We are a contractor that lays large carbon fibre parts and builds its own laying cells.
We need a floor-standing six-axis robot arm with a laser-heated head that lays composite tape on moulds.

1. Volume: 30 a year.
2. Reach: wrist centre at least 2.3 m from the swing axis. Moulds stand all round, so the arm must swing through at least one full turn.
3. Payload: 150 kg beyond the head's own mass, centred on the face of the wrist flange, at full reach.
4. Every axis turns at 90°/s or faster. Repeatability is ±0.2 mm.
5. Tape: carbon, 25 mm wide, on backing paper, cross-wound on cores of 76 mm bore and 285 mm length. Lay it at 0.8 m/s.
6. The head cuts and restarts the tape by itself. The shortest strip is 150 mm.
7. Pressing force on the ply: settable from 100 to 800 N during a run.
8. Plies at 0°, 45°, 90° and 135° without unplugging a line.
9. Heat: our 3 kW diode laser stands apart. Its fibre and cooling water come from overhead.
10. Supplies: 400 V three-phase, and air at 6 bar. The control cabinet stands apart.
11. Floor plate: M24 at (±375, ±290) and (±290, ±375) mm from the swing axis, with 20 mm pins at (350, 350) and (-350, -350).
12. Wrist flange to ISO 9409-1-125-6-M10. One fitter with a hoist exchanges the head in 15 minutes.
13. Arm and head together weigh at most 1,400 kg, and can be lifted by crane.
14. On a stop or power failure every axis holds its load, the laser goes off and the head's air is vented.
15. Closed, fenced hall, 10 to 35 °C, with conductive carbon dust.

---

## What full reach asks of the shoulder and elbow

The worst static case is the arm stretched out level with 150 kg on the flange. I estimate 230 kg for elbow housing and forearm, 60 kg for the wrist, 75 kg for head and hoses, and 180 kg for the lower arm.

With a lower arm of 1,150 mm, the weight beyond the elbow gives 515 kg × 9.81 × 1.15 m = 5,800 N m at the shoulder. The lower arm adds 180 × 9.81 × 0.5 = 880, so 6,700 N m in all. About the elbow the load is 9.81 × (150 × 1.35 + 75 × 1.7 + 60 × 1.13 + 230 × 0.2) = 4,400 N m.

## Keeping the elbow drive off the elbow

A motor and reducer at the elbow would weigh about 85 kg. The shoulder would carry that and the elbow's reaction too: 6,700 + 4,400 + 960 = 12,100 N m. Even with 5,000 N m of counterbalance, 7,100 remains, against 4,900 rated for the reducer I want.

So the elbow motor sits on the column, opposite the shoulder motor. It turns a 300 mm crank, and a 1,150 mm link pulls on the elbow housing's tail. Crank, link, tail and lower arm form a parallelogram, so the elbow's moment goes straight to the column. Both drives use the same 201:1 reducer, motor and adapter.

The link's lever is shortest with the elbow 65° from square: 4,400 / (0.3 × cos 65°) = 35 kN. The link is weakest beside the 80 mm bearing in each eye, where about 810 mm² of iron remains: 43 MPa.

This pull acts about 0.35 m from the middle of the near reducer. Alone, that reducer would see 12,000 N m of tilting, and its bearings take 11,000. A second leg of the lower arm therefore runs on a spherical roller bearing on the crank's trunnion, and both cheeks of the column carry the arm.

A hydropneumatic cylinder of 25 kN pulls on a lever of about 0.2 m behind the shoulder and gives about 5,000 N m at full reach.

## More than a full turn

A fixed stop block ends the swing short of ±180°, by its own width and the pin's. Instead, a pin under the column drags a loose ring, whose rubber buffers land on two ears of the base. That allows ±185°.

The swing reducer is hollow, so the cables rise through its middle. Its main bearings take 20,000 N m, and the stretched arm tilts them with 6,700 + 4,400 + 695 × 9.81 × 0.35 = 13,500 N m.

## A slim wrist, driven from behind the elbow

Bend and flange motors at the wrist would move 20 kg forward by 1.5 m. That adds 290 N m, more than half of what the elbow has left, and puts motor cables through a joint that rolls ±350°.

The three wrist motors stand behind the elbow instead. Spur gears of 2:1 drive the roll reducer, a long tube and a shaft inside it. Mitre gears turn the corners at the wrist.

The forearm is a tube of 156 mm with 12 mm walls. At its root it bends under about 3,500 N m, and 3,500,000 / 182,000 mm³ = 19 MPa, a third of what aged A356 bears.

## Six axes, need against rating

- Swing: stretched out, the inertia is about 3,180 kg m². The rated 3,100 N m gives 1 rad/s², and the peak of 7,800 gives 2.5.
- Shoulder: 6,700 - 5,000 = 1,700 N m, against 4,900.
- Elbow: 4,400 N m, against 4,900. This is the tightest axis.
- Bend, and roll with the wrist bent: 9.81 × (150 × 0.215 + 75 × 0.55) = 720 N m, against 1,000 and 980.
- Flange: about 150 N m even with the head's centre 0.2 m off the axis, against 600.

The reducers set these ratings. The shoulder motor's 30 N m × 201 = 6,030 N m exceeds its reducer's. The slowest axis, the elbow, makes 110°/s at 3,690 rpm of a 4,500 rpm motor.

## Cutting close to the roller

A driven 50 mm roller feeds the tape. At 500 rpm it gives 1.3 m/s. A cutter right beside it would leave about 250 mm of tape to the ply, too long for a 150 mm strip.

The blade therefore sits 104 mm up the tape from the compaction roller. With 29 mm of wrap on that roller, the shortest strip is 133 mm. The tape is pushed there through a closed slot, 0.9 mm high before the blade and 2 mm after it, because free tape would buckle.

A braked reel, an idler on a load cell axle and a swivelling end roller control the unwinding. A motor winds up the paper.

## Pressing and heating

Two 32 mm bores at 6 bar would press with 2 × 804 mm² × 0.6 = 965 N, but such a cylinder is rated for only 720 N in steady use, 80 N too little. Two 40 mm bores press with 2 × 1,257 mm² × 0.6 = 1,508 N and are rated for 720 × (40 / 32)² = 1,125 N. A proportional valve sets less.

The laser optic could ride with the roller. Its 5.5 kg would then add or take 54 N as the head tilts, over half of the lowest setting. It stays on the frame. In return the arm must follow a stroke sensor, and the laser fires only within 0.5 mm of mid-stroke.

## Thirty a year: sand, plate and bar

Base, column, lower arm, elbow housing, crank and link are sand-cast in ductile iron, with 1.5° draft. Gear cover, forearm, wrist housing, wrist body and motor adapters are sand-cast in A356 and aged to T6. Seats and faces are milled, and the lower arm's bearing seats are ground in line.

In A356 the elbow housing would weigh 35 kg instead of 93. But I expect about 120 MPa in it, and that alloy, even aged, can crack under load changes from about 60 MPa: the arm could drop. Smooth bars of ductile iron bear about 180 MPa. The housing sits above the elbow, so its weight falls on the shoulder and hardly on the elbow's drive.

The head is mostly laser-cut aluminium plate with turned spacers and rollers, which needs no tooling.

Gears are case-hardened 16MnCr5. The bend drive's spurs run at 4,020 rpm × π × 90 mm = 19 m/s, so their flanks are ground. Mitre gears are lapped in pairs. Both jobs need a gear shop.

Motors, reducers, counterbalance, bearings, air cylinders, optic, sensors and tool changer are bought.

## Lines that must bend

Motor cables lie free for 0.9 m in the base to take the swing's twist. At the elbow they loop about its axis, so that their length hardly changes.

One 70 mm hose joins column and elbow, and a second runs to the head from a spring slide with 300 mm of stroke. With that hose fitted, the controller limits roll and flange turn to 150° in all.

## Building and servicing it

Base, swing reducer and column come first. The near arm reducer follows, then lower arm and crank hang between the cheeks while the far reducer goes in. Elbow housing, forearm, shafts and wrist come next.

The wrist is built on a bench and plugs into the forearm's shafts on sliding keys, so it comes off by twelve screws. The head is also a bench assembly, on a hand-locked changer. A sling round it could slip, so an M10 eye stands on the far side of its outrigger beam, 268 mm from the flange. For the exchange the flange turns that side up. By the parts as drawn, the head's centre of mass then lies below the eye, about 260 mm from the flange and close to its axis.

## Check against the brief

1. 30 a year: met by the chosen processes, given a gear shop and a foundry that ages the castings.
2. Reach: met, 2.6 m at the elbow's limit. Swing: met, ±185°.
3. Payload: met by the drives; elbow housing and link are still open, see below. The elbow has 10% to spare, or 5% if the arm's and head's own masses come out a tenth heavier. The head as drawn weighs about 70 kg without its hoses and 75 kg with them. The flange is rated for 150 + 1.1 × 75 = 233 kg, so that it also bears a head that comes out a tenth heavier, hoses included. That load tilts the flange reducer's main bearings with 9.81 × (150 × 0.044 + 82.5 × 0.38) = 370 N m, against 2,000. It asks 9.81 × (150 × 0.215 + 82.5 × 0.55) = 760 N m of bend and roll, against 1,000 and 980. The tool changer takes 250 kg. Arm and head are still to be weighed.
4. Speed: met without load, 110°/s or more. Lifting the payload at full reach at 90°/s takes 4,400 N m × 1.57 rad/s = 6.9 kW, and the elbow's motor is rated for 5.5: its short-time torque curve must be checked before release. Repeatability: to be tested; I expect ±0.1 mm.
5. Tape and core: met, with a 26 mm groove and a 75 mm mandrel. Laying speed: met by the feed's 1.3 m/s; laying quality is to be tested.
6. Shortest strip: met, 133 mm. Restarting is to be tested.
7. Force: to be tested. 800 N takes 3.2 of the 6 bar and lies below the 1,125 N for which the cylinder is rated in steady use. At 100 N, or 0.4 bar, its friction will show, and the 40 mm bores have more of it than smaller ones; low-friction seals may be needed.
8. Ply angles: missed on wide moulds. The four directions take 135° of the 150° allowed, and the flange must also turn back what the arm swings, so only 15° of swing is left across one mould. The spring slide and its hose must be longer; your widest mould decides by how much, and how the longer hose winds round the wrist is to be tested.
9. Laser, fibre and water: met at the head, whose optic takes 3 kW. How the overhead lines follow the swing must still be worked out: their length, bend and twist.
10. Supplies: met, with motors for 400 V and air parts for 6 bar.
11. Floor plate: met, with 26 and 20 mm holes at those places.
12. Flange: met, six M10 on 125 mm. The head hangs from an eye of its own; how level it hangs, and the 15-minute exchange, are to be tested.
13. Mass: not yet shown. I estimated 1,205 kg, but the parts as drawn add up to nearer 1,310 kg, and a tenth more would exceed 1,400. The castings must be weighed, and base or column thinned if they are too heavy. Threads for lifting eyes are in the column.
14. Stop: met for holding; the shoulder and elbow brakes each hold 55 × 201 = 11,000 N m, against 6,700 and 4,400. Those of roll, bend and flange hold 14 N m × 122, 142 and 82, or 1,700, 2,000 and 1,150 N m, against 760, 760 and 150. Laser and venting are wired to the stop and are to be tested. The reel brake loses its current too, so the tape may slacken. A drag spring must prevent that, and isn't in the model yet.
15. Dust: to be tested. Gear rooms and the arm's joints have seals. Carbon dust can short 400 V, so the electrical parts are all bought dust-tight, to IP65. The encoder board and the backs of the sockets lie in the base's room, which sealant closes at the floor plate and at the connector panel. The cooling of all these parts is to be tested too, at 35 °C, and the gear oil's drag at 10 °C.

Three more weak spots remain. With the arm upright, the lower hose bows out about 470 mm to the far side, which the cell must keep clear. The elbow housing sees about 120 MPa, and at notches and under its cast skin iron bears less than smooth bars do. If it cracked, the arm could drop: its fatigue life must be worked out before release, and the housing thickened if that falls short. The link's eyes need the same sum: their 43 MPa leaves out the notch. The model that follows still lacks the longer spring slide and hose and the reel's drag spring, which must be in it before release.

design.py (build123d, millimetres) builds the pieces and their assembly, and ends with product, the parts list, where each made piece names the folder of its shop programs. Its other words: bodies: what moves as one, the first standing still; joins: how the copies of a body hold; joints: a tree, each at 0 in the pose drawn; stops: copies that meet at the end of a range; loops: pins that close a linkage; couples: gears, screws, belts and cables; followers: pushed along until they touch; springs: their two ends; cables: drawn only; order: each copy with the way it comes from, and how far; show: about six seconds of the product at work; stands: false if it is held, hung or bolted down; mounted: what a wall, door or bench holds; along: threaded on before the wire is fixed; pushed: stays until it is moved on; yearly: how many are made in a year; spec: the ratings, loads, sizes and flows of such a product; drives: what moves each axis; tools: tool points with their payload; tolerances: datums, sizes and fits that matter, by piece. Part 1 of 7:

FILE: design.py
"""Six-axis arm with a parallel link to the elbow, carrying a laser-heated tape laying head."""

import math
from functools import cache
from types import SimpleNamespace as Sizes

from build123d import *


# Links and head plates are drawn in side view: x to the rear, y up, z to the near side.
FRONT, BACK, TOP, UNDER, FAR = Rot(0, -90, 0), Rot(0, 90, 0), Rot(-90, 0, 0), Rot(90, 0, 0), Rot(180, 0, 0)
UP, DOWN = (Align.CENTER, Align.CENTER, Align.MIN), (Align.CENTER, Align.CENTER, Align.MAX)

SHOULDER_OUT, SHOULDER_UP = 350, 675
LOWER_ARM, FOREARM_UP, FOREARM, WRIST_TO_FLANGE = 1150, 260, 1100, 215
CRANK = 300
LEAN, BEND_DOWN = 1, 27
SHOULDER_BACK, SHOULDER_FORWARD, ELBOW_UP, ELBOW_DOWN, BEND_LIMIT = 50, 85, 60, 65, 125
SWING_LIMIT, FOREARM_RISE = 185, 60  # the crank lies parallel to the forearm, which rises only so far above level

# Shop practice
DRAFT, LEAD_IN, PLAY, PRESS, HEAVY_PRESS, SHRINK = 1.5, 0.5, 0.04, 0.03, 0.06, 0.08
EDGE_BREAK = 0.5  # round the milled faces that a hand meets, and round plates too long for the tumbler
BUSH_PRESS, BUSH_PLAY = 0.04, 0.08  # pressing closes a sintered bush by 0.036, which leaves 0.044 of the play
SEAL_TRACK = 0.1  # ground off a bright bar or tube where a seal's lip runs
GROUND = {12: 12.009, 15: 15.011, 17: 17.011, 30: 30.017, 40: 40.02, 45: 44.985, 60: 59.98, 70: 69.98, 32: 32.01, 35: 34.988, 47: 47.01, 62: 62.01, 110: 109.98, 125: 124.98}  # bearing seats: m5 and M6 where a ring is pressed, g6 and H6 where it slides
BORED = {19: 18.98, 28: 27.985, 58: 57.98, 80: 79.97, 125: 124.97, 100: 100.02}  # bearing seats finished on the mill: N7 in bores, m6 on the spigot
PITCH = {3: 0.5, 4: 0.7, 5: 0.8, 6: 1, 8: 1.25, 10: 1.5, 12: 1.75, 14: 1.5, 16: 2}  # M14 is the fine thread of the oil and grease plugs
TAP_DRILL = {3: 2.5, 4: 3.3, 5: 4.2, 6: 5, 8: 6.8, 10: 8.5, 12: 10.2, 14: 12.5, 16: 14}
CLEARANCE = {3: 3.4, 4: 4.5, 5: 5.5, 6: 6.6, 8: 9, 10: 11, 12: 13.5, 16: 17.5, 24: 26}
COUNTERBORE = {5: 10, 6: 11, 8: 15, 10: 18, 12: 20, 16: 26}
CAP_HEAD = {3: (5.5, 2.5), 4: (7, 3), 5: (8.5, 4), 6: (10, 5), 8: (13, 6), 10: (16, 8), 12: (18, 10), 16: (24, 14)}  # ISO 4762: head, key
END_WASHERS = {6: (6.4, 20, 3), 8: (8.4, 28, 4), 10: (10.5, 34, 4), 12: (13, 40, 4)}  # by screw: bore, outside, thickness
KEYS = {15: (5, 5, 3), 16: (5, 5, 3), 20: (6, 6, 3.5), 24: (8, 7, 4), 28: (5, 5, 3), 30: (5, 5, 3), 32: (10, 8, 5), 40: (8, 7, 4)}  # DIN 6885 by shaft: width, height, depth in the shaft; 28, 30 and 40 are hollow and take smaller keys
RING_GROOVES = {47: (49.5, 1.85), 62: (65, 2.15)}  # DIN 472 by bore: diameter, width
LIFT_FACE = (38, 2)  # spot face round an M16 lifting thread, for the collar of a DIN 580 eye or a swivel hoist ring


def ring(circle, count, z=0, start=0.5):
    """Places on a bolt circle; start is in pitches from x."""
    turns = [2 * math.pi * (k + start) / count for k in range(count)]
    return [Pos(circle / 2 * math.cos(t), circle / 2 * math.sin(t), z) for t in turns]


def grid(xs, ys, z=0):
    return [Pos(x, y, z) for x in xs for y in ys]


def spots(points, z=0):
    return [Pos(x, y, z) for x, y in points]


def on(frame, places, then=Location()):
    return [frame * place * then for place in places]


def polar(r, angle):
    return r * math.cos(math.radians(angle)), r * math.sin(math.radians(angle))


# Cycloidal reducers: z runs from the output face to the input; screws are (circle, count, thread), a stub is (diameter, length, key, end thread)
SWING_UNIT = Sizes(boss=150, carrier=310, body=370, flange=440, start=10, seat=60, thick=25, length=110, seal=97, shaft=130, hollow=84, tail=135, inner=(250, 12, 16), outer=(410, 16, 12), wheel=(106, 6, 8), grip=92)
ARM_UNIT = Sizes(boss=100, carrier=270, body=325, flange=400, start=8, seat=95, thick=22, length=135, seal=126, shaft=60, hollow=0, tail=163, inner=(200, 12, 16), outer=(370, 16, 12), grip=115)
ROLL_UNIT = Sizes(boss=140, carrier=240, body=270, flange=318, start=3, seat=3, thick=22, length=110, seal=37, shaft=100, hollow=52, tail=190, inner=(212, 16, 10), outer=(294, 12, 10), wheel=(80, 6, 6), grip=0)
BEND_UNIT = Sizes(boss=60, carrier=140, body=170, flange=212, start=4, seat=15, thick=15, length=68, seal=40, shaft=36, hollow=0, tail=70, inner=(108, 10, 10), outer=(192, 12, 8), stub=(28, 20, 16, 10), grip=0)
TURN_UNIT = Sizes(boss=80, carrier=122, body=140, flange=180, start=4, seat=17, thick=12, length=52, seal=38, shaft=24, hollow=0, tail=53, inner=(102, 12, 8), outer=(162, 12, 8), stub=(15, 15.5, 12, 6), grip=0)
UNITS = {"Swing": SWING_UNIT, "Arm": ARM_UNIT, "Roll": ROLL_UNIT, "Bend": BEND_UNIT, "Turn": TURN_UNIT}
BOSS_HIGH, DISC_THROW, RING_PINS, CARRIER_THREAD, CASE_PLAY = 4, 2, 40, 19, 0.1
CLOCK_PIN, CLOCK_PIN_D = Pos(70, 0), 12  # turns the hub's threads under the carrier's holes
CASE_SCREWS = ring(ARM_UNIT.outer[0], 2, start=0)  # hold an arm reducer in its cheek while its adapter is off

# Servo motors: z runs from the flange face to the rear cap; sockets are thread: place, power before encoder
MAIN_MOTOR = Sizes(square=180, corner=44, plate=18, pilot=130, circle=215, screw=12, body=275, cap=40, shaft=32, reach=58, end=12, rotor=100, sockets={40: -22, 17: 32})
WRIST_MOTOR = Sizes(square=130, corner=39, plate=12, pilot=110, circle=145, screw=8, body=168, cap=27, shaft=24, reach=50, end=10, rotor=70, sockets={23: -20, 17: 22})
MOTORS = {"Main": MAIN_MOTOR, "Wrist": WRIST_MOTOR}
PLUG_OUTLETS = {40: (60, 34), 23: (44, 25), 17: (38, 22)}

# Gears
SWING_MODULE, SWING_PINION, SWING_WHEEL = 2.5, 24, 96
WRIST_MODULE, WRIST_PINION, WRIST_WHEEL, INNER_SPUR, OUTER_SPUR = 2, 45, 90, 64, 46
LARGE_MITRE = Sizes(module=4, teeth=20, face=14, bore=28, hub=44, back=68)
SMALL_MITRE = Sizes(module=3, teeth=16, face=9, bore=15, hub=28, back=36)
MITRE_RECESS = SMALL_MITRE.back + 11  # floor of the large mitre gear's recess, for a bearing or an end washer
BACKLASH = 0.15
SWING_CENTRES = SWING_MODULE * (SWING_PINION + SWING_WHEEL) / 2
WRIST_CENTRES = WRIST_MODULE * (WRIST_PINION + WRIST_WHEEL) / 2
CROSS_CENTRES = WRIST_MODULE * (INNER_SPUR + OUTER_SPUR) / 2
SWING_RATIO, ARM_RATIO, ROLL_RATIO, BEND_RATIO, TURN_RATIO = 51, 201, 61, 71, 57

# Base
FOOT, FOOT_THICK, BASE_HIGH, DECK = 830, 30, 170, 45
ANCHORS = [(sx * a, sy * b) for sx in (1, -1) for sy in (1, -1) for a, b in ((375, 290), (290, 375))]
FOOT_PINS = [(350, 350), (-350, -350)]
BASE_EYES = grid((-220, 220), (-345, 345), FOOT_THICK + 4)
BOX_FACE, BOX_WIDE, BOX_HIGH, WINDOW = 370, 310, 150, (250, 84)
PANEL = Pos(BOX_FACE, 0, 82) * Rot(0, 0, 90) * UNDER
PANEL_THICK = 6
PANEL_SCREWS = grid((-138, 0, 138), (-54, 54))
BOARD_SIZE, BOARD_AT, BOARD_STAND = (110, 72), (62, 0), 12
BOARD_HOLES, BOARD_INLETS, BOARD_PLUGS = grid((-50, 50), (-31, 31)), grid((-45, 45), (0,)), grid((-26, 0, 26), (-28, 28))
POWER_SOCKET, POWER_SOCKET_SCREWS = Pos(-62, 17), grid((-50, 50), (-14, 14))
ROUND_SOCKETS, AIR_INLET = grid((-108, -48, -12), (-23,)), Pos(-78, -23)  # head, brakes, encoders
EARTH_AT, LUG_SHEET, EARTH_WASHER = Pos(325, -200, FOOT_THICK), 1.5, 0.8
HARNESS_D, HARNESS_CLIP = 64, Rot(0, 0, 60) * Pos(178, 0, BASE_HIGH - DECK) * FAR
CLIP_SCREW = Pos(-52, 0)
# The swing turns more than once round: the column's pin drags a ring, whose buffers land on two ears of the base
STOP_RING, STOP_RING_Z, STOP_NOSE, RING_BUFFER_R = (318, 400, 15), 161, (345, 60), 320
STOP_PIN_R, STOP_PIN_D, STOP_PIN_SEAT = 262, 50, 70
RING_TRAVEL = SWING_LIMIT + 2 - 180 + math.degrees(math.asin((STOP_PIN_D + STOP_NOSE[1]) / 2 / STOP_PIN_R))
SWING_SETTING, RING_KEEPERS = (STOP_PIN_R, -65), ring(STOP_RING[1] + 12, 3, STOP_RING_Z, 0)

# Column
FLOOR_LOW, FLOOR_TOP, FLOOR_R, GEAR_ROOM = BASE_HIGH + SWING_UNIT.seat + SWING_UNIT.thick, 356, 226, (356, 77)
CHEEK_IN, CHEEK_OUT, CHEEK_R, HUB_FACE = 215, 260, 205, 165
STOP_PIN_FACE, STOP_PIN_BLOCK = Pos(STOP_PIN_R, FLOOR_LOW + 7) * UNDER, 80
ADAPTER_THICK, ADAPTER_HIGH = 30, 53
ADAPTER_PAD, ADAPTER_PAD_R = Pos(90, 125, ADAPTER_HIGH), 12  # holds the column's hose clamp outside the crank pin's sweep
ADAPTER_PLUGS, FLOOR_PLUG, FLOOR_DRAIN = grid((0,), (143, -143), ADAPTER_THICK), Pos(-90, 110, FLOOR_TOP), Pos(0, 295, -FLOOR_R - 4) * FAR
ADAPTER_BAR, ADAPTER_HOLES = (-100, 52, 95, 127), grid((-84, -44, -4, 36), (112,), ADAPTER_HIGH)  # threads for a cable guard
GLAND_HIGH, GLAND_SCREWS = 20, grid((0,), (-64, 64))
BALANCER_PIVOT, BALANCER_LUG, LUG_FACE, LUG_THICK = (265, 520), polar(220, -10), 94, 38
BALANCER_SHUT, BALANCER_STROKE, BALANCER_BALL = 412, 280, 53  # outlasts the buffers at both ends
PIN_D, PIN_BEARING, BALANCER_SEAT, LINK_SEAT, LINK_FACE = 40, 28, 50, 60, 126
STOP_BLOCK, BUFFER_AT, BUFFER_HIGH, OVERRUN = (-70, 30), (245, 225), 30, 2
ELBOW_BUFFER_Z, ELBOW_OVERRUN = -154, 1
SHOULDER_SETTING, CRANK_SETTING = Pos(-20, BUFFER_AT[0] + 26, 236) * TOP, (215, -45)
HOIST_RINGS = [(-290, 390), (-115, 520), (142, 345)]  # in each side: the first and last lift the bare column, the last two the folded robot

# Lower arm: rows of height, front, side crease, keel, and back of the far half
ARM_ROWS = [(45, -150, 80, 160, 52), (230, -145, 82, 200, 54), (415, -135, 82, 225, 59), (600, -120, 80, 226, 65), (785, -102, 78, 188, 70), (970, -83, 74, 133, 68), (LOWER_ARM, -70, 52, 72, 44)]
ARM_NEAR, ARM_FAR, ARM_WALL, HUB_R, TOP_R, TOP_HALF = 150, 127, 12, 175, 85, 155
CABLE_WINDOW = (880, 35, 130, 76)  # hand hole for the harness: height, offset, length, width
FAR_BEARING, FAR_LEG, FAR_LEG_R = (60, 110, 34), (-129, -87), 80  # the far leg runs on the crank's trunnion, so that both cheeks carry the arm
FAR_SEAT, TRUNNION = Pos(0, 0, FAR_LEG[0]) * FAR, (35, 72)
ARM_EYE, ARM_EYE_R = Pos(0, LOWER_ARM + TOP_R + 5) * TOP, 22  # for a lifting eye
# The wrist motors' cables leave the arm by a gland on its far side and bend about the elbow axis, so that their loop keeps its length
LOOP_D, LOOP_GLAND, LOOP_GLAND_SCREWS = 34, Pos(12, 790, -ARM_FAR - 5) * FAR, grid((0,), (-38, 38))
ROOT_WALL, ROOT_WINDOW, ROOT_BLEND, ARM_ROOT = 18, 100, 40, Pos(0, ARM_ROWS[0][0]) * UNDER  # an end wall leads the box's torsion into the hub
LINK_FLAT = 79  # behind the far elbow boss: the link clears it while the elbow's buffer is squeezed
ELBOW_BEARING, ELBOW_SEAT = (70, 125, 26.25), 40
CRANK_THICK, CRANK_R, CRANK_BOSS, LINK_THICK, LINK_EYE = 33, 190, 36, 34, 52

# Elbow housing and forearm: x from above the elbow axis
BARREL_FRONT, BARREL_REAR, BARREL_R, BARREL_WALL, BARREL_FLANGE = -75, 200, 151, 13, 320
EAR_IN, EAR_OUT, EAR_R, EAR_BORE, EAR_SCREWS = 160, 205, 80, 90, (122, 6)
TAIL_IN, TAIL_R, SHIM = 132, 72, 1
POST_TOP, ZERO_GAUGE = 232, Pos(-55, 14, 168)
ZERO_PIN = Rot(0, 0, 5) * Pos(160, 0, 7.5) * BACK  # on the forearm's flange, in line with the gauge at the roll's zero
POST_SCREWS = grid((0, 160), (-60, 60))
BUTTRESS, SPARE_THREADS = 185, [*spots([(158, 208), (182, 208), (178, 112)], 185), Pos(-18, -134, EAR_OUT)]  # for the user's fittings
HOSE_PAD = Pos(10, -140, -EAR_OUT) * FAR
COVER_THICK = 25
COVER_SCREWS, COVER_DOWELS, COVER_PLUG = spots(polar(133, a) for a in (15, 45, 135, 225, 315, 345)), spots(polar(133, a) for a in (30, 330)), Pos(88, 50, COVER_THICK)
GEAR_ROOM_DRAIN = Pos(165, -WRIST_CENTRES - 70) * UNDER
NOSE_BEARING, STALK_BEARING, PINION_NOSE, PINION_WEB, STALK_SEAT = (40, 52, 7), (45, 58, 7), 96, (72, 85), 21  # each wrist pinion runs in two bearings
PINION_CAP, CAP_PRESS = (32, 7), 0.2  # a rubber-covered cap shuts the bore that the keyway is broached through
WAVE_WASHER, WAVE_ROOM, WAVE_PRESS = (51.5, 45, 0.5), 2.5, 0.2  # under the floating nose bearing, it keeps the pinion on its motor's shoulder
# Wrist drives: angle round the forearm axis, motor face, wheel's front face, and the ways that the motor's key and sockets point
ROLL_DRIVE = Sizes(angle=270, face=225, wheel=108, key=270, sockets=0)
BEND_DRIVE = Sizes(angle=180, face=320, wheel=140, key=0, sockets=0)
TURN_DRIVE = Sizes(angle=90, face=345, wheel=178, key=90, sockets=270)
WRIST_DRIVES, WHEEL_WIDE = (ROLL_DRIVE, BEND_DRIVE, TURN_DRIVE), 18
# One clamp on the tail ends the cables' loop beside the elbow axis, and one on the gear cover takes their pull off the plugs
TAIL_CLAMP, COVER_CLAMP = Pos(95, -FOREARM_UP, -EAR_OUT) * FAR, Pos(95, 0, COVER_THICK)
LOOP_CLAMP_AXIS, LOOP_CLAMP_HIGH, LOOP_CLAMP_SCREWS = 50, 74, grid((0,), (-26, 26))
ROLL_FACE = BARREL_FRONT - ROLL_UNIT.seat - ROLL_UNIT.thick
WRIST_BACK, WRIST_FLANGE, WRIST_PILOT, WRIST_SCREWS = 250, 250, 140, (222, 12)
TUBE_LONG, TUBE_D, TUBE_WALL = FOREARM + ROLL_FACE - WRIST_BACK, 156, 12
GUARD_D, GUARD_WIDE = 296, 50
GUARD_SCREWS = [Rot(0, 0, a) * Pos(WRIST_FLANGE / 2 + 20, 0, 15) * BACK for a in (60, 180, 300)]

# Wrist: x from the wrist centre
NECK_R, NECK_SEAT, DRUM_R, DISC_R = 47, (110, 180), 106, 108
BEND_FACE, CASE_FLOOR, CASE_RIM, OVAL_R, OVAL_LONG, OVAL_EDGE = 138, 90, 131, (84, 70), 99, 6
SUPPORT_BEARING = (100, 125, 13)
# Lip seals by shaft, bore and width: at the bend joint, round and in the bend stub, and round and in the bend tube at the elbow
BEND_SEAL, NECK_SEAL, STUB_SEAL, ROLL_SEAL, SHAFT_SEAL = (105, 125, 12), (30, 47, 7), (18, 24, 4), (45, 55, 7), (25, 32, 4)
SKIRT_R, SKIRT_LOW, WEAR_SLEEVE, CAP_D, CAP_THICK = 78, CASE_FLOOR - SUPPORT_BEARING[2] - BEND_SEAL[2] - 1, 105.6, 84, 10
CARTRIDGE_D, CARTRIDGE_TOP, CARTRIDGE_SCREWS = 56, 97, (69, 4)
SPUR_LOW, SPUR_TOP = 105, 119
OVAL_SCREWS = spots([*(polar(76, a) for a in (-80, 0, 80)), *((x, side * y) for x, y in ((-66, 66), (-136, 51)) for side in (1, -1))])
ARM_PAD_HALF, ARM_PAD_SCREWS, ARM_PAD_DOWELS, ARM_DOWEL = 68, grid((-128, -154), (-28, 28)), grid((-141,), (-48, 48)), (16, 40)
ARM_DOWEL_OUT, ARM_DOWEL_HOLES = 17, (ARM_DOWEL[0] - PRESS, ARM_DOWEL[0] + PRESS)  # each dowel is shut in between two blind holes: tight in the body, sliding in the arm
MITRE_SHIM, FLOAT = 0.5, 1  # shims are picked to set each mitre gear's mounting distance; a floating bearing stands off its shoulder
PRESS_WAY, PRESS_WAY_D, PRESS_WAY_CAP = Pos(-55, 0) * FRONT, 55, 9  # the press reaches the mitre gears through this bore, which a cap then seals
# The gears of swing, elbow and wrist dip in ISO VG 150 gear oil, under a cushion of air and behind lip seals; each room has a plug to fill and one to drain
HOUSING_PLUGS = [Pos(6, 68, 12) * TOP, Pos(6, -68, -12) * UNDER]
BODY_PLUGS = [*(Rot(0, 0, a) * Pos(OVAL_R[0], 0, 110) * BACK for a in (100, -100)), Pos(-CROSS_CENTRES, 37, -2) * TOP, Pos(-CROSS_CENTRES, -37, -12) * UNDER]
FLANGE_THICK = 16
TOOL_SCREWS = ring(125, 6, start=0)  # ISO 9409-1-125-6-M10
TOOL_PIN = Pos(*polar(62.5, 90))
TURN_SEAT = WRIST_TO_FLANGE - FLANGE_THICK - TURN_UNIT.seat - TURN_UNIT.thick
BEND_STUB, BEND_TUBE = (48, 297), (262, 1255)
TURN_STUB, TURN_SHAFT = (20, 342), (307, 1295)
PINION_HUB, GEAR_GAP = STALK_BEARING[0], 6
# Keys: shaft, length, place along the shaft
BEND_WHEEL_KEY, TURN_WHEEL_KEY = (40, 20, BEND_TUBE[1] - 18), (20, 14, TURN_SHAFT[1] - 10)
LARGE_MITRE_KEY, SMALL_MITRE_KEY, SPUR_KEY = (28, 16, BEND_STUB[0] + 10), (15, 12, TURN_STUB[0] + 8), (15, 18, SPUR_LOW + 3)
# Tube and shaft are located at the elbow and stay in the forearm; the wrist's two stubs plug into them on feather keys
BEND_PLUG_KEY, TURN_PLUG_KEY, KEY_RUN_OUT = (30, 25, BEND_TUBE[0] + 14), (16, 28, TURN_SHAFT[0] + 17), 6.5
STEADY_BEARING, TUBE_BEARING, SHAFT_BEARING, SHAFT_SEAT = (17, 30, 7), (40, 62, 12), (20, 47, 14), 16
DRIVER_WAY = 13  # through the bend wheel, to the roll wheel's screws

# Mastering: at an axis' zero a pair of reamed holes lies in line and takes the setting gauge
ARM_SETTING, WRIST_SETTING = 12, 6
BEND_SETTING_Z, TURN_SETTING = -98, 270

# Hose package
HOSE_D, CLAMP_HIGH, CLAMP_LONG, RING_WIDE = 70, 90, 60, 36
CLAMP_SCREWS = grid((0,), (-15, 15))
CARRIER, CARRIER_THICK, RAIL_HIGH = (-235, 350, -135, 165), 6, 40
CARRIER_RAILS, RAIL_ENDS, RAIL_WIDE, STRIP_THICK, RAIL_CLAMPS = (-105, 135), (-220, 365), 50, 15, (-185, 70)
RAIL_HOLES = [screw for x in RAIL_CLAMPS for screw in on(Pos(x, 0) * Rot(0, 0, 90), CLAMP_SCREWS)]
# The near rail is a retractor: the hose slides through its front guide, and a spring pushes the rear holder back
CARRIAGE_AT, HOSE_PAY_OUT, RETRACTOR_SCREWS = 230, 300, grid((-150, 300), (-21, 21))
SPRING_WIRE, SPRING_D, SPRING_COILS, SPRING_FREE = 2.2, 32, 42, 690  # 49 N at rest, 100 N paid out
SPRING_ENDS, SPRING_Z = (RAIL_ENDS[0] + 15, CARRIAGE_AT - CLAMP_LONG / 2), 21.5
END_PLATE_SCREWS = grid((RAIL_HIGH / 2,), (-13, 13))
HOSE_LEVEL = POST_TOP + CARRIER_THICK + RAIL_HIGH + STRIP_THICK + CLAMP_HIGH
HOSE_RINGS = [((-410, 266, 125), (-62, -75, 18)), ((-520, 132, 155), (-64, -75, 17)), ((-640, -7, 183), (-68, -72, 13)), ((-777, -142, 200), (-78, -62, 3)), ((-945, -248, 190), (-90, -40, -14))]
BRACKET_THICK, BRACKET_WIDE, BRACKET_BEND, BRACKET_LEG, BRACKET_FOOT = 5, 70, 6, 118, 90
BRACKET_ROWS, BRACKET_PAIR, BRACKET_CLAMP = (70, 102), grid((0,), (-20, 20)), Pos(0, 0, 54) * FRONT
ELBOW_BRACKET = HOSE_PAD * Pos(-BRACKET_ROWS[0], 0)

# Head: x from the tool flange
MASTER_THICK, CHANGER_THICK, BACK_THICK = 35, 60, 20
SPINE_Z, SPINE_THICK, SIDE_Z, SIDE_THICK, PLATE, DECK_Y, DECK_THICK = -50, 12, 144, 6, 10, -50, 15
BULKHEAD_X, BULKHEAD_Z = -175, 60
NIP, TAPE_ANGLE, PRESS_R, FEED_R, PINCH_R, FEED_ALONG, TRACK = (-660, 35), 43, 35, 25, 20, 252, 80
TAPE = Pos(*NIP) * Rot(0, 0, TAPE_ANGLE)  # x runs up the tape from the compaction roller
FEED_AT, PINCH_AT = TAPE * Pos(FEED_ALONG, PRESS_R + FEED_R), TAPE * Pos(FEED_ALONG, PRESS_R - PINCH_R + 0.5)
OPTIC = Pos(-608, 280) * Rot(0, 0, 59.5)  # x runs up the beam from the lens
CAMERA_AT = Pos(-606, 532) * Rot(0, 0, 82)
REEL_AT, TAKE_UP_AT, END_ROLLER_AT, FRONT_ROLLER_AT, REAR_ROLLER_AT = (-207, -408), (-105, -541), (30, -800), (-116, 542), (57, 470)
IDLER_AT = (-115, 150)  # leads the tape past the tool changer
SWIVEL = Pos(*END_ROLLER_AT) * Rot(0, 0, -79)  # the end roller swivels about the leaving tape, along x, and so follows the pack's traverse
FORK_GAP, FORK_CHEEK, FORK_WEB, SWIVEL_POST = 52, 8, (34, 45.8), (48, 78)
SWIVEL_BEARING, SWIVEL_FLANGE, SWIVEL_SHIM = (10, 19, 5), (21, 1), 1  # one in each side of the swivel fork's web
PINCH_SLIDE, PINCH_STROKE = PINCH_AT * Pos(0, -FORK_WEB[1]) * TOP, (-4, 1)  # air presses the pinch roller on, and lifts it for threading
PINCH_FORK_SCREWS, PINCHER_SCREWS = grid((0,), (-14, 14)), on(PINCH_AT, grid((-9, 9), (-116,)))
FEED_HOUSING, FEED_HOUSING_SCREWS = (64, 10), ring(48, 3)  # floats on its screws until the roller turns freely
REEL_D, REEL_WIDE, REEL_Z, CORE_BORE, CORE_D, TAPE_PACK_R = 210, 285, -135, 76, 86, 56
CHUCK_AT, CHUCK_NOSE, CHUCK_WIDE, CHUCK_DISC, CHUCK_SWELL = 215, 56, 20, 8, 1.6  # a thumb screw swells a rubber ring into the core
BEAM_X, BEAM_DEEP, BEAM_ENDS = -238, 80, (-290, 40)
BEAM_SECTION = [(0, -50), (30, -50), (36, -42), (44, -42), (50, -50), (80, -50), (80, -10), (72, -5), (72, 5), (80, 10), (80, 50), (50, 50), (44, 42), (36, 42), (30, 50), (0, 50)]
BEAM_CELL = [(7, -16), (65, -16), (65, 16), (7, 16)]
GUARD_SECTION, GUARD_ENDS = [(-20, 0), (-20, -8), (-8, -8), (-8, -38), (-20, -38), (-20, -46), (20, -46), (20, -38), (8, -38), (8, -8), (20, -8), (20, 0)], (-240, 198)
BRACE_AT = Pos(-253, 163) * Rot(0, 0, 22)
BRACE_SCREWS = on(BRACE_AT, grid((-55, 55), (-10,)))
FRONT_DRUM, REAR_DRUM, END_DRUM, SPOOL_DRUM = 70, 84, 44, 50
SPOOL_ENDS, SPOOL_FLANGE = (-126.5, 146), (108, 3)  # as wide as the pack, so that the paper runs straight
SWIVEL_PIN, SWIVEL_POST_SCREWS = Pos(SWIVEL_POST[0], END_DRUM / 2) * FRONT, grid((SWIVEL_POST[0] + 7, SWIVEL_POST[1] - 7), (END_DRUM / 2,))
SHORT_ROLLER, LONG_ROLLER, FEED_SET_Z, MANDREL_SET_Z, PISTON = 75, 152, -29, 25, (30, 40)
REEL_PLATE_Z = SPINE_Z - SPINE_THICK - BEAM_DEEP
GUIDE_FACE, WINDER_Z = REEL_PLATE_Z + PLATE, REEL_PLATE_Z - SPINE_THICK - TRACK - PLATE
SPOOL_BUSH = (22, 25, 33, 1.5)  # bore, outside, flange and its thickness
TAPE_WIDE, BEAM_TURN, KNIFE_RAKE = 25, 10, 3
CUTTER_SIDE = Pos(0, 2 * PRESS_R) * FAR  # the lower chute is turned over, so that the cutter hangs behind the tape, out of the beam
CHUTE_LOW, CHUTE_FLOOR, CHUTE_TOP, CHUTE_GROOVE, UPPER_CHUTE, LOWER_CHUTE = 11, PRESS_R - 0.5, 41, TAPE_WIDE + 1, (285, 475), (108, 220)
# From the pinch to the roller the cut end is pushed through a closed slot; each floor lies lower than the one before
SLOT_TOP, LID_THICK, SHOE, KNIFE_WINDOW, WINDOW_BEVEL = PRESS_R + 0.4, 5, (45, 99), (96, 109, -34, 34), 2
LID_SCREWS, SHOE_SCREWS = grid((185,), (-22, 22)), grid((75,), (-28, 28))
BACK_SCREWS = grid((-CHANGER_THICK - BACK_THICK / 2,), (-60, 50, 170, 290))
SPINE_DOWELS = grid((-CHANGER_THICK - BACK_THICK / 2,), (-40, 250))
DECK_SCREWS = grid((-175, -300, -410), (DECK_Y + DECK_THICK / 2,))
BULKHEAD_SCREWS = grid((BULKHEAD_X + DECK_THICK / 2,), (-10, 80, 170))
TIE_BARS, CHANGER_SCREWS, HOSE_BRACKET_AT = grid((130,), (18, 252)), ring(84, 6), Pos(110, -49) * Rot(0, 0, 90)
FEED_POSTS = spots([(-345, 135), (-390, 255), (-470, 140)])
UPPER_CHUTE_SCREWS, LOWER_CHUTE_SCREWS = grid((298, 330), (24,)), grid((165, 205), (24,))
CHUTE_SCREWS = on(TAPE, UPPER_CHUTE_SCREWS + spots((x, 2 * PRESS_R - y) for x, y, _ in (screw.position for screw in LOWER_CHUTE_SCREWS)))
BRIDGE, CUTTER_AT, CUTTER_STROKE = (126, 142), Pos(114, 68) * UNDER * Rot(0, 0, 90), 6
BRIDGE_SCREWS = on(Pos(sum(BRIDGE) / 2, 0) * UNDER, grid((0,), (-33, 33)))
CUTTER_SCREWS = on(FRONT, grid((-24, 24), (78, 108)))
BLADE_SHEET, BLADE_THICK, BLADE_HALF, BLADE_BEVEL, ANVIL_BEVEL, BLADE_SCREWS = 4, 3.6, 30, 35, 60, grid((-18, 18), (16,))
# Two horns of the blade never leave the anvil's ground face, and two spring plungers in the shoe keep them on it
CUT_AT, HORN_WIDE, HORN_LONG, SHEAR_FILM = LOWER_CHUTE[0] - BLADE_THICK, 6, 11, 0.02
PLUNGERS, PLUNGER_OUT = [Pos(SHOE[1], side * (BLADE_HALF - HORN_WIDE / 2), -4) * BACK for side in (1, -1)], CUT_AT - SHEAR_FILM - BLADE_THICK - SHOE[1]
KNIFE_AT, ANVIL_AT = Pos(CUT_AT - SHEAR_FILM, PRESS_R + 3) * FRONT * Rot(0, 0, KNIFE_RAKE), Pos(CUT_AT, CHUTE_FLOOR - 0.1) * FRONT * FAR  # the bridge is tightened with the horns on the anvil
SLIDE_AT, SLIDE_STROKE, SLIDE_OUT, SLIDE_SCREWS = Pos(-545, NIP[1]) * FRONT, 10, 24, grid((-485, -445), (20, 50))  # the screws sit behind the bores
FORK_BACK, FORK_SCREWS = SLIDE_AT.position.X - SLIDE_OUT - NIP[0], grid((-22, 22), (-10, 10))
AIR_KNIFE, AIR_KNIFE_SCREWS = (PRESS_R + 5, 64), grid((55,), (-6, 6))  # between the fork's cheeks, it cools the tyre's skin
STROKE_SENSOR, STROKE_SENSOR_SCREWS = SLIDE_AT * Pos(0, -27, -45) * UNDER, grid((0,), (-20, 20))  # the arm follows it and keeps the roller at mid-stroke, in the beam
BEAM_TOP_SCREWS, BEAM_LOW_SCREWS = grid((BEAM_X - 25, BEAM_X + 25), (-20, 20)), grid((BEAM_X - 25, BEAM_X + 25), (-272, -232))
LIFTING_EYE = Pos(BEAM_X - 30, 0)  # over the head's centre of mass when its far side is turned up
FRONT_ARM_SCREWS, REAR_ARM_SCREWS = spots([(-165, 425), (-120, 425)]), spots([(-85, 350), (-85, 395)])
OPTIC_ARM_SCREWS, OPTIC_SCREWS, CAMERA_SCREWS = spots([(-281, 413), (-258, 438), (-220, 428)]), grid((160, 200), (-20, 20)), grid((-25, 25), (0,))
# The optic arm turns on a dowel: two screws under its edge set the beam's aim, and three in slots clamp it
ARM_EDGE, AIM_PIVOT, AIM_SLOT = ((-470, 392), (-205, 405)), Pos(-250, 418), 0.5
AIM_BLOCK = Plane(ARM_EDGE[1], x_dir=Vector(ARM_EDGE[1]) - Vector(ARM_EDGE[0]), z_dir=(0, 0, 1)).location * Pos(-45, -12, SPINE_Z)
AIM_BLOCK_SCREWS, AIM_SCREWS = grid((-20, 20), (0,)), on(Location(), grid((-34, 34), (-8,), SPINE_THICK / 2), UNDER)
PYROMETER_SCREWS, PYROMETER_BALL, HOT_SPOT = grid((160, 200), (32,)), (180, -15, 80), (NIP[0] - PRESS_R, NIP[1] + 12)
GUIDE_POSTS = spots([(-50, -580), (-86, -476)])
SHELF_SCREWS, GUARD_RAIL_SCREWS = grid((-220, -120), (-115,)), grid((-215, -125), (-215,))
REGULATOR_SCREWS, SWITCH_SCREWS = grid((-200, -160), (-168,)), grid((-192, -148), (-215,))
GEAR_MOTOR_SCREWS, BRAKE_SCREWS = ring(40, 4), ring(100, 4)
IO_MODULE = Sizes(at=Pos(110, 203), long=74, wide=60, high=62, ports=3)
VALVE_BLOCK = Sizes(at=Pos(105, 95), long=120, wide=56, high=56, ports=5)
TERMINAL_BOX = Sizes(at=Pos(110, 286), long=44, wide=56, high=50, ports=2)
BUS_COUPLER = Sizes(at=Pos(95, 328), long=136, wide=54, high=24, ports=8)
DUMP_VALVE = Sizes(at=Pos(-230, -20), long=60, wide=40, high=40, ports=3)
FORCE_VALVE = Sizes(at=Pos(-345, -20), long=64, wide=50, high=48, ports=3)  # sets the compaction force alone
TAPE_SENSOR = Sizes(at=Pos(-268, 305), long=56, wide=36, high=58, ports=1)  # watches for the tape's end above the upper chute
REEL_SENSOR = Sizes(at=Rot(0, 0, 180), long=100, wide=20, high=24, ports=1)  # measures the pack's diameter, for the reel brake
SENSOR_ARM_AT, SENSOR_ARM_SCREWS = Pos(-372, -458) * Rot(0, 0, 25), grid((52,), (-10, 10))
VALVE_FUSE, FUSE_LONG = Pos(-TERMINAL_BOX.wide / 2, -11, 39) * FRONT, 28  # in the terminal box, where the dump valve's thin lead leaves the drive rail

COLUMN = UNDER
SHOULDER = Pos(-SHOULDER_OUT, SHOULDER_UP)
LOWER = COLUMN * SHOULDER * Rot(0, 0, LEAN)
ELBOW = LOWER * Pos(0, LOWER_ARM)
UPPER = ELBOW * Pos(0, FOREARM_UP)
WRIST = UPPER * Pos(-FOREARM, 0)
BEND = WRIST * Rot(0, 0, BEND_DOWN)
HEAD = BEND * Pos(-WRIST_TO_FLANGE, 0)


# ---------------------------------------------------------------- features


def outline(*corners, r=0):
    """A polygon; a corner's third number is its radius, r that of the others."""
    with BuildSketch() as sketch:
        with BuildLine():
            Polyline(*[c[:2] for c in corners], close=True)
        make_face()
        for corner in corners:
            if radius := corner[2] if len(corner) > 2 else r:
                fillet(sketch.vertices().sort_by_distance((*corner[:2], 0))[0], radius)
    return sketch.sketch


def oval(a, ra, b, rb):
    """Two circles and the tangents between them."""
    way = math.degrees(math.atan2(b[1] - a[1], b[0] - a[0]))
    side = math.degrees(math.acos((ra - rb) / math.dist(a, b)))
    first = [Vector(a) + Vector(polar(ra, way + t)) for t in (side, 180, -side)]
    second = [Vector(b) + Vector(polar(rb, way + t)) for t in (-side, 0, side)]
    with BuildSketch() as sketch:
        with BuildLine():
            ThreePointArc(*first)
            Line(first[2], second[0])
            ThreePointArc(*second)
            Line(second[2], first[0])
        make_face()
    return sketch.sketch


def panel(x0, x1, y0, y1, r=0):
    return outline((x0, y0), (x1, y0), (x1, y1), (x0, y1), r=r)


def disc(r, at=(0, 0)):
    with BuildSketch() as sketch:
        with Locations(at):
            Circle(r)
    return sketch.sketch


def slab(sketch, z0, z1, taper=0, at=Location(), mode=Mode.ADD, edge=0):
    """Extrudes a sketch from z0 to z1, narrowing by taper; edge rounds the rim at z1."""
    with BuildPart() as body:
        extrude(sketch, abs(z1 - z0), dir=(0, 0, 1))
        if taper:
            sides = [face for face in body.faces() if abs(face.normal_at().Z) < 0.5]
            draft(sides, Plane.XY, taper)
        if edge:
            fillet(body.faces().sort_by(Axis.Z)[-1].edges(), edge)
        if z1 < z0:
            mirror(about=Plane.XY, mode=Mode.REPLACE)
    add(at * Pos(0, 0, z0) * body.part, mode=mode)


def turned(*corners, at=Location(), edge=LEAD_IN, mode=Mode.ADD):
    """Revolves (diameter, z) corners about z. A third number rounds a corner; square outer corners get a chamfer."""
    points = [Vector(c[0] / 2, c[1]) for c in corners]
    hand = sum(a.cross(b).Z for a, b in zip(points, points[1:] + points[:1]))
    profile = []
    for before, point, after, corner in zip(points[-1:] + points, points, points[1:] + points[:1], corners):
        into, out = point - before, after - point
        square = abs(into.dot(out)) < 1e-6 and into.cross(out).Z * hand > 0
        if edge and square and point.X and len(corner) == 2 and min(into.length, out.length) > 2 * edge:
            profile += [tuple(point - into.normalized() * edge)[:2], tuple(point + out.normalized() * edge)[:2]]
        else:
            profile.append((point.X, point.Y, *corner[2:]))
    with BuildPart() as body:
        revolve(Plane.XZ * outline(*profile), Axis.Z)
    add(at * body.part, mode=mode)


def steps(*runs):
    """Corners of a stepped diameter from (diameter, from, to) runs."""
    return [(d, z) for d, *ends in runs for z in ends]


def sink(places, *corners):
    """Cuts a round hole of the given profile at each place, down its z."""
    with BuildPart() as tool:
        turned((0, corners[0][1]), *corners, (0, corners[-1][1]), edge=0)
    with Locations(*places):
        add(tool.part, mode=Mode.SUBTRACT)


def holes(places, d):
    with Locations(*places):
        Hole(d / 2)


def drilled(places, d, depth):
    sink(places, (d, 0), (d, -depth))


def reamed(places, d, depth):
    """Pin holes, which end in the drill's point."""
    sink(places, (d, 0), (d, -depth), (0.2, -depth - 0.3 * (d - 0.2)))


def cleared(places, m, depth, head=0):
    """Clearance holes for screws, counterbored to the depth head."""
    sink(places, *(steps((COUNTERBORE[m], 0, -head)) if head else ()), *steps((CLEARANCE[m], -head, -depth)))


def tapped(places, m, depth):
    sink(places, *steps((m, 0, -depth), (TAP_DRILL[m], -depth, -depth - 3 * PITCH[m])))


def lifting_threads(places, depth, through=False):
    drilled(places, *LIFT_FACE)
    (drilled if through else tapped)(on(Location(), places, Pos(0, 0, -LIFT_FACE[1])), 16, depth)


def seat(places, d, depth, edge=LEAD_IN):
    """Bores that fit, with a lead-in."""
    sink(places, (d + 2 * edge, 0), (d, -edge), (d, -depth))


def face_outline(body, frame):
    """The outline of the largest face that lies in a frame's plane, in that frame."""
    plane = Plane(frame)
    face = body.faces().filter_by(plane).filter_by(lambda face: plane.contains(face.center(), 0.01)).sort_by(SortBy.AREA)[-1]
    return plane.to_local_coords(face.outer_wire())


def break_edge(edge, at, within=None):
    """Chamfers a face's outline at 45 degrees to the face, whatever the wall's draft; within keeps it to a part of the outline."""
    with BuildPart() as waste:
        foot = Face(edge.offset_2d(EDGE_BREAK, Kind.INTERSECTION))
        slab(foot, -2 * EDGE_BREAK, 0)
        slab(foot, -2 * EDGE_BREAK, 0, 45, mode=Mode.SUBTRACT)
        if within:
            slab(within, -2 * EDGE_BREAK, 0, mode=Mode.INTERSECT)
    add(at * waste.part, mode=Mode.SUBTRACT)


def break_plate(edge):
    """Chamfers a plate's outline and windows on both faces; with no edge, it stays as the laser cuts it."""
    if edge:
        chamfer(edges().filter_by(Plane.XY), edge)


def hub_keyway(bore, z0, z1, play=0):
    wide, high, deep = KEYS[bore]
    slab(panel(0, bore / 2 + high - deep + 0.3, -(wide + play) / 2, (wide + play) / 2), z0, z1, mode=Mode.SUBTRACT)


def keyway_end(key):
    return key[2] + key[1] / 2 + 3


def socket_keyway(key, mouth, outside):
    """A feather key slides into it; it runs out into a cross hole."""
    hub_keyway(key[0], mouth, keyway_end(key), PLAY / 2)
    drilled([Pos(outside / 2, 0, keyway_end(key)) * BACK], KEY_RUN_OUT, outside / 2)


def ring_groove(bore, z):
    d, wide = RING_GROOVES[bore]
    drilled([Pos(0, 0, z + wide)], d, wide)


def fitted_key(shaft, length, z):
    """A key in its keyway, on the +x side of a shaft along z."""
    return Pos(shaft / 2 - KEYS[shaft][2], 0, z) * BACK * make_key(shaft, length)


def shaft_key(shaft, length, z, mode=Mode.SUBTRACT):
    add(fitted_key(shaft, length, z), mode=mode)


def flank(module, teeth, radius):
    """Half the angle of an involute tooth at a radius, 20 degrees pressure angle."""
    pitch, pressure = module * teeth / 2, math.radians(20)
    roll = math.acos(min(pitch * math.cos(pressure) / radius, 1))
    return (math.pi * module / 2 - BACKLASH) / (2 * pitch) + math.tan(pressure) - pressure - math.tan(roll) + roll


def spur_teeth(module, teeth, z0, z1):
    """Turns a blank's rim into teeth; one stands on +x."""
    pitch = module * teeth / 2
    radii = (pitch - 1.25 * module, pitch - 0.1 * module, pitch + module)
    with BuildSketch(mode=Mode.PRIVATE) as rim:
        with BuildLine(mode=Mode.PRIVATE) as tooth:
            right, left = ([polar(r, side * math.degrees(flank(module, teeth, r))) for r in radii] for side in (-1, 1))
            ThreePointArc(*right)
            ThreePointArc(right[2], (radii[2], 0), left[2])
            ThreePointArc(*left[::-1])
            Line(left[0], Vector(right[0]).rotate(Axis.Z, 360 / teeth))
        add(Face(Wire([edge.rotate(Axis.Z, 360 * k / teeth) for k in range(teeth) for edge in tooth.edges()])))
        Circle(radii[0] - 1, mode=Mode.SUBTRACT)
    turned(*steps((2 * radii[0] - 2, z0, z1), (2 * radii[2] + 2, z1, z0)), edge=0, mode=Mode.SUBTRACT)
    slab(rim.sketch, z0, z1)


def tip(module, teeth):
    return module * (teeth + 2)


def mitre_gap(gear):
    """Points down one flank of a gap and up the other, at the heel; the cone's apex is the origin and the gap lies on +x."""
    pitch, teeth = gear.module * gear.teeth / 2, gear.teeth * math.sqrt(2)
    side = []
    for rise in (1.3, 1, 0.75, 0.5, 0.25, 0, -0.2, -0.4, -0.6, -0.8, -1.05, -1.35):
        radius = gear.module * (teeth / 2 + rise)
        half = math.pi / teeth - flank(gear.module, teeth, radius)
        up = (radius * math.cos(half) - gear.module * teeth / 2) / math.sqrt(2)
        side.append(Vector(pitch + up, radius * math.sin(half), pitch - up))
    return side + [Vector(p.X, -p.Y, p.Z) for p in reversed(side)]


def mitre_toe(gear):
    return 1 - gear.face / (gear.module * gear.teeth / math.sqrt(2))


def mitre_rim(gear):
    """Corners of a mitre gear's blank from the front face over the tips to the hub."""
    pitch, step, toe = gear.module * gear.teeth / 2, gear.module / math.sqrt(2), mitre_toe(gear)
    crest, root = (2 * (pitch + step), pitch - step), (2 * (pitch - 1.6 * step), pitch + 1.6 * step)
    corners = [(root[0] * toe, root[1] * toe), (crest[0] * toe, crest[1] * toe), crest, (crest[0], crest[1] + 0.5), (root[0], root[1] + 0.5), (gear.hub, root[1] + 0.5)]
    return [(round(d, 1), round(z, 1)) for d, z in corners]


def mitre_teeth(gear):
    ends = []
    for size in (mitre_toe(gear) - 0.03, 1.05):
        points = [p * size for p in mitre_gap(gear)]
        half = len(points) // 2
        with BuildLine(mode=Mode.PRIVATE) as gap:
            Spline(*points[:half])
            Line(*points[half - 1:half + 1])
            Spline(*points[half:])
            Line(points[-1], points[0])
        ends.append(gap.wire())
    with PolarLocations(0, gear.teeth, 180 / gear.teeth):
        add(Solid.make_loft(ends, ruled=True), mode=Mode.SUBTRACT)


# ---------------------------------------------------------------- cast links


def base_box(out, wide, low, high):
    """The connector box's outline, seen from behind; it narrows upward for draft."""
    lean = (high - low) * math.tan(math.radians(DRAFT))
    slab(outline((-wide / 2, low), (wide / 2, low), (wide / 2 - lean, high, 15), (lean - wide / 2, high, 15)), 150, out, at=Rot(0, 0, 90) * UNDER)


def ring_buffers():
    """On the stop ring's nose, which points forward."""
    return [Pos(-RING_BUFFER_R, side * STOP_NOSE[1] / 2, STOP_RING[2] / 2) * face for side, face in ((1, TOP), (-1, UNDER))]


@cache
def base_casting():
    with BuildPart() as base:
        half = FOOT / 2
        side = [(half, -half, 70), (half, -240, 40), (345, -170, 60), (345, 170, 60), (half, 240, 40)]
        corners = [(*tuple(Vector(x, y).rotate(Axis.Z, turn))[:2], r) for turn in (0, 90, 180, 270) for x, y, r in side]
        slab(outline(*corners), 0, FOOT_THICK, DRAFT, edge=5)
        turned((0, 0), (640, 0), (640, FOOT_THICK), (590, FOOT_THICK, 20), (460, STOP_RING_Z + 3, 25), (330, STOP_RING_Z + 3), (320, BASE_HIGH), (0, BASE_HIGH), edge=0)
        base_box(BOX_FACE, BOX_WIDE, 0, BOX_HIGH)
        face = STOP_NOSE[1] / 2 + BUFFER_HIGH - (STOP_RING_Z - FOOT_THICK - 11) * math.tan(math.radians(DRAFT))
        for side in (1, -1):
            slab(panel(-RING_BUFFER_R - 28, -RING_BUFFER_R + 30, side * face, side * (face + 75), 10), FOOT_THICK, STOP_RING_Z + 35, DRAFT, at=Rot(0, 0, -side * RING_TRAVEL), edge=4)
        turned((0, 0), (570, 0), (450, BASE_HIGH - DECK, 20), (0, BASE_HIGH - DECK), edge=0, mode=Mode.SUBTRACT)
        slab(panel(-WINDOW[0] / 2, WINDOW[0] / 2, -WINDOW[1] / 2, WINDOW[1] / 2, 6), -220, 0, at=PANEL, mode=Mode.SUBTRACT)
        for anchor in ANCHORS:
            slab(disc(28, anchor), FOOT_THICK, FOOT_THICK + 4, 10)
        for eye in BASE_EYES:
            slab(disc(24), -4, 0, 10, at=eye)
    return base.part

def make_base():
    with BuildPart() as base:
        add(base_casting())
        seat([Pos(0, 0, BASE_HIGH)], SWING_UNIT.boss, 8)
        seat([Pos(0, 0, BASE_HIGH - 8)], 80, DECK)
        tapped(on(Pos(0, 0, BASE_HIGH), inner_screws(SWING_UNIT)), 16, 32)
        cleared(spots(ANCHORS, FOOT_THICK + 4), 24, FOOT_THICK + 4)
        seat(on(Location(), spots(FOOT_PINS), FAR), 20, FOOT_THICK)
        tapped(on(PANEL, PANEL_SCREWS), 6, 14)
        tapped([EARTH_AT, HARNESS_CLIP * CLIP_SCREW], 8, 15)
        turned(*steps((480, STOP_RING_Z, BASE_HIGH), (STOP_RING[0] - 1, BASE_HIGH, STOP_RING_Z)), edge=0, mode=Mode.SUBTRACT)
        for face in (FAR, Pos(0, 0, BASE_HIGH)):
            break_edge(face_outline(base.part, face), face)
        reamed([Pos(*SWING_SETTING, BOX_HIGH)], ARM_SETTING, 15)
        tapped(RING_KEEPERS, 8, 16)
        lifting_threads(BASE_EYES, FOOT_THICK + 4, through=True)
    return base.part


def make_stop_ring():
    bore, outside, thick = STOP_RING
    with BuildPart() as stop:
        with BuildSketch():
            Circle(outside / 2)
            Rectangle(*STOP_NOSE, align=(Align.MAX, Align.CENTER))
            fillet(vertices().group_by(Axis.X)[1], 20)
            Circle(bore / 2, mode=Mode.SUBTRACT)
        extrude(amount=thick)
        tapped(ring_buffers(), 10, 22)
    return stop.part


def make_stop_pin():
    low = STOP_RING_Z + 2 - FLOOR_LOW - 7
    with BuildPart() as pin:
        turned((0, low), (STOP_PIN_D + HEAVY_PRESS, low), (STOP_PIN_D + HEAVY_PRESS, STOP_PIN_SEAT), (0, STOP_PIN_SEAT), edge=1)
    return pin.part


def cheek_outline(grown=0):
    """The column's side, as it lies on the parting."""
    r = CHEEK_R + 9 + grown
    rear, crown, front = (SHOULDER.position + Vector(polar(r, angle)) for angle in (20, 120, 222))
    with BuildSketch() as sketch:
        with BuildLine():
            ThreePointArc(rear, crown, front)
            FilletPolyline(front, (-262 - grown, FLOOR_LOW + 5 - grown), (180 + grown, FLOOR_LOW + 5 - grown), (180 + grown, 385 + grown), (-30 + grown, 420 + grown), rear, radius=45)
        make_face()
    return sketch.sketch


def stop_lugs():
    """Where the lower arm's buffers land, just past each end of the shoulder's range."""
    front, rear = STOP_BLOCK[0] - BUFFER_HIGH, STOP_BLOCK[1] + BUFFER_HIGH
    return [SHOULDER * Rot(0, 0, SHOULDER_FORWARD + OVERRUN) * outline((front - 75, 90), (front, 150), (front, 272, 6), (front - 35, 272, 20)),
            SHOULDER * Rot(0, 0, -SHOULDER_BACK - OVERRUN) * outline((rear, 180), (rear + 100, 130), (rear + 35, 272, 20), (rear, 272, 6))]


def flank_buffer(hub_r, angle, side, along):
    """The foot of a buffer that meets the flank of the crank or the tail when this points to angle; z runs toward the flank."""
    normal = angle + side * math.degrees(math.acos((hub_r - LINK_EYE) / CRANK))
    return Rot(0, 0, normal) * Pos(hub_r + BUFFER_HIGH, -side * along, ELBOW_BUFFER_Z) * FRONT


def crank_buffer():
    return SHOULDER * flank_buffer(CRANK_R, -FOREARM_RISE - ELBOW_OVERRUN, -1, 195)


@cache
def column_casting():
    with BuildPart() as gap:
        slab(outline((-250, FLOOR_TOP - 4), (400, FLOOR_TOP - 4), (400, 1000), (-700, 1000), (-700, 440), (-385, 440), (-305, FLOOR_TOP - 4)), -CHEEK_IN, CHEEK_IN)
        fillet(gap.edges(), 8)
    with BuildPart() as column:
        slab(cheek_outline(), 0, CHEEK_OUT - 5, DRAFT, edge=6)
        slab(SHOULDER * disc(CHEEK_R), CHEEK_IN, CHEEK_OUT, DRAFT)
        mirror(about=Plane.XY)
        add(gap.part, mode=Mode.SUBTRACT)
        slab(oval((-40, 0), 150, (SWING_CENTRES, 0), 95), FLOOR_TOP - 12, FLOOR_TOP, at=TOP)
        slab(panel(SWING_CENTRES - 92, SWING_CENTRES + 92, -92, 92, 10), FLOOR_TOP - 12, FLOOR_TOP, at=TOP)
        x, y = BALANCER_PIVOT
        for side in (1, -1):
            slab(panel(150, x + 48, FLOOR_LOW + 7, FLOOR_TOP - 5, 12), 0, side * (LUG_FACE + LUG_THICK + 8), DRAFT, edge=6)
        slab(outline((x - 44, FLOOR_TOP - 30), (x + 42, FLOOR_TOP - 30), (x + 42, y + 42, 41), (x - 42, y + 42, 41)), LUG_FACE, LUG_FACE + LUG_THICK)
        roof = FLOOR_LOW + GEAR_ROOM[1] - 4
        slab(outline((-222, FLOOR_LOW), (156, FLOOR_LOW), (156, roof, 10), (-288, roof, 4)), -CHEEK_IN - 5, CHEEK_IN + 5, mode=Mode.SUBTRACT)
        slab(outline((100, FLOOR_LOW), (x + 22, FLOOR_LOW), (x + 22, roof, 10), (100, roof)), -LUG_FACE - 20, LUG_FACE + 20, mode=Mode.SUBTRACT)
        slab(panel(200, x + 30, FLOOR_LOW + 7, roof + 4), -STOP_PIN_BLOCK / 2, STOP_PIN_BLOCK / 2)  # holds the stop pin
        drilled([STOP_PIN_FACE], STOP_PIN_D - 10, STOP_PIN_SEAT - 5)  # cored, so that the block freezes with the floor
        slab(disc(28), -32, 0, at=crank_buffer())
        turned((0, FLOOR_LOW), (2 * FLOOR_R, FLOOR_LOW), (2 * FLOOR_R, FLOOR_TOP - 10), (0, FLOOR_TOP - 10), at=TOP, edge=0)
        for side in (1, -1):
            slab(panel(-125, 115, FLOOR_LOW + 19, FLOOR_TOP + 12, 25), side * CHEEK_OUT, side * (FLOOR_R + 4), 10, mode=Mode.SUBTRACT, edge=5)
        for lug in stop_lugs():
            slab(lug, CHEEK_IN, CHEEK_OUT - 12, DRAFT)
        drilled([Pos(0, FLOOR_LOW) * UNDER], *GEAR_ROOM)
        drilled([SHOULDER * Pos(0, 0, CHEEK_OUT)], ARM_UNIT.body - 10, 2 * CHEEK_OUT)
    return column.part


def open_floor():
    """The part of the column's floor where a cutter's holder clears the balancer's lug."""
    return disc(2 * FLOOR_R) - Pos(BALANCER_PIVOT[0], -LUG_FACE) * panel(-75, 75, -35, 35)
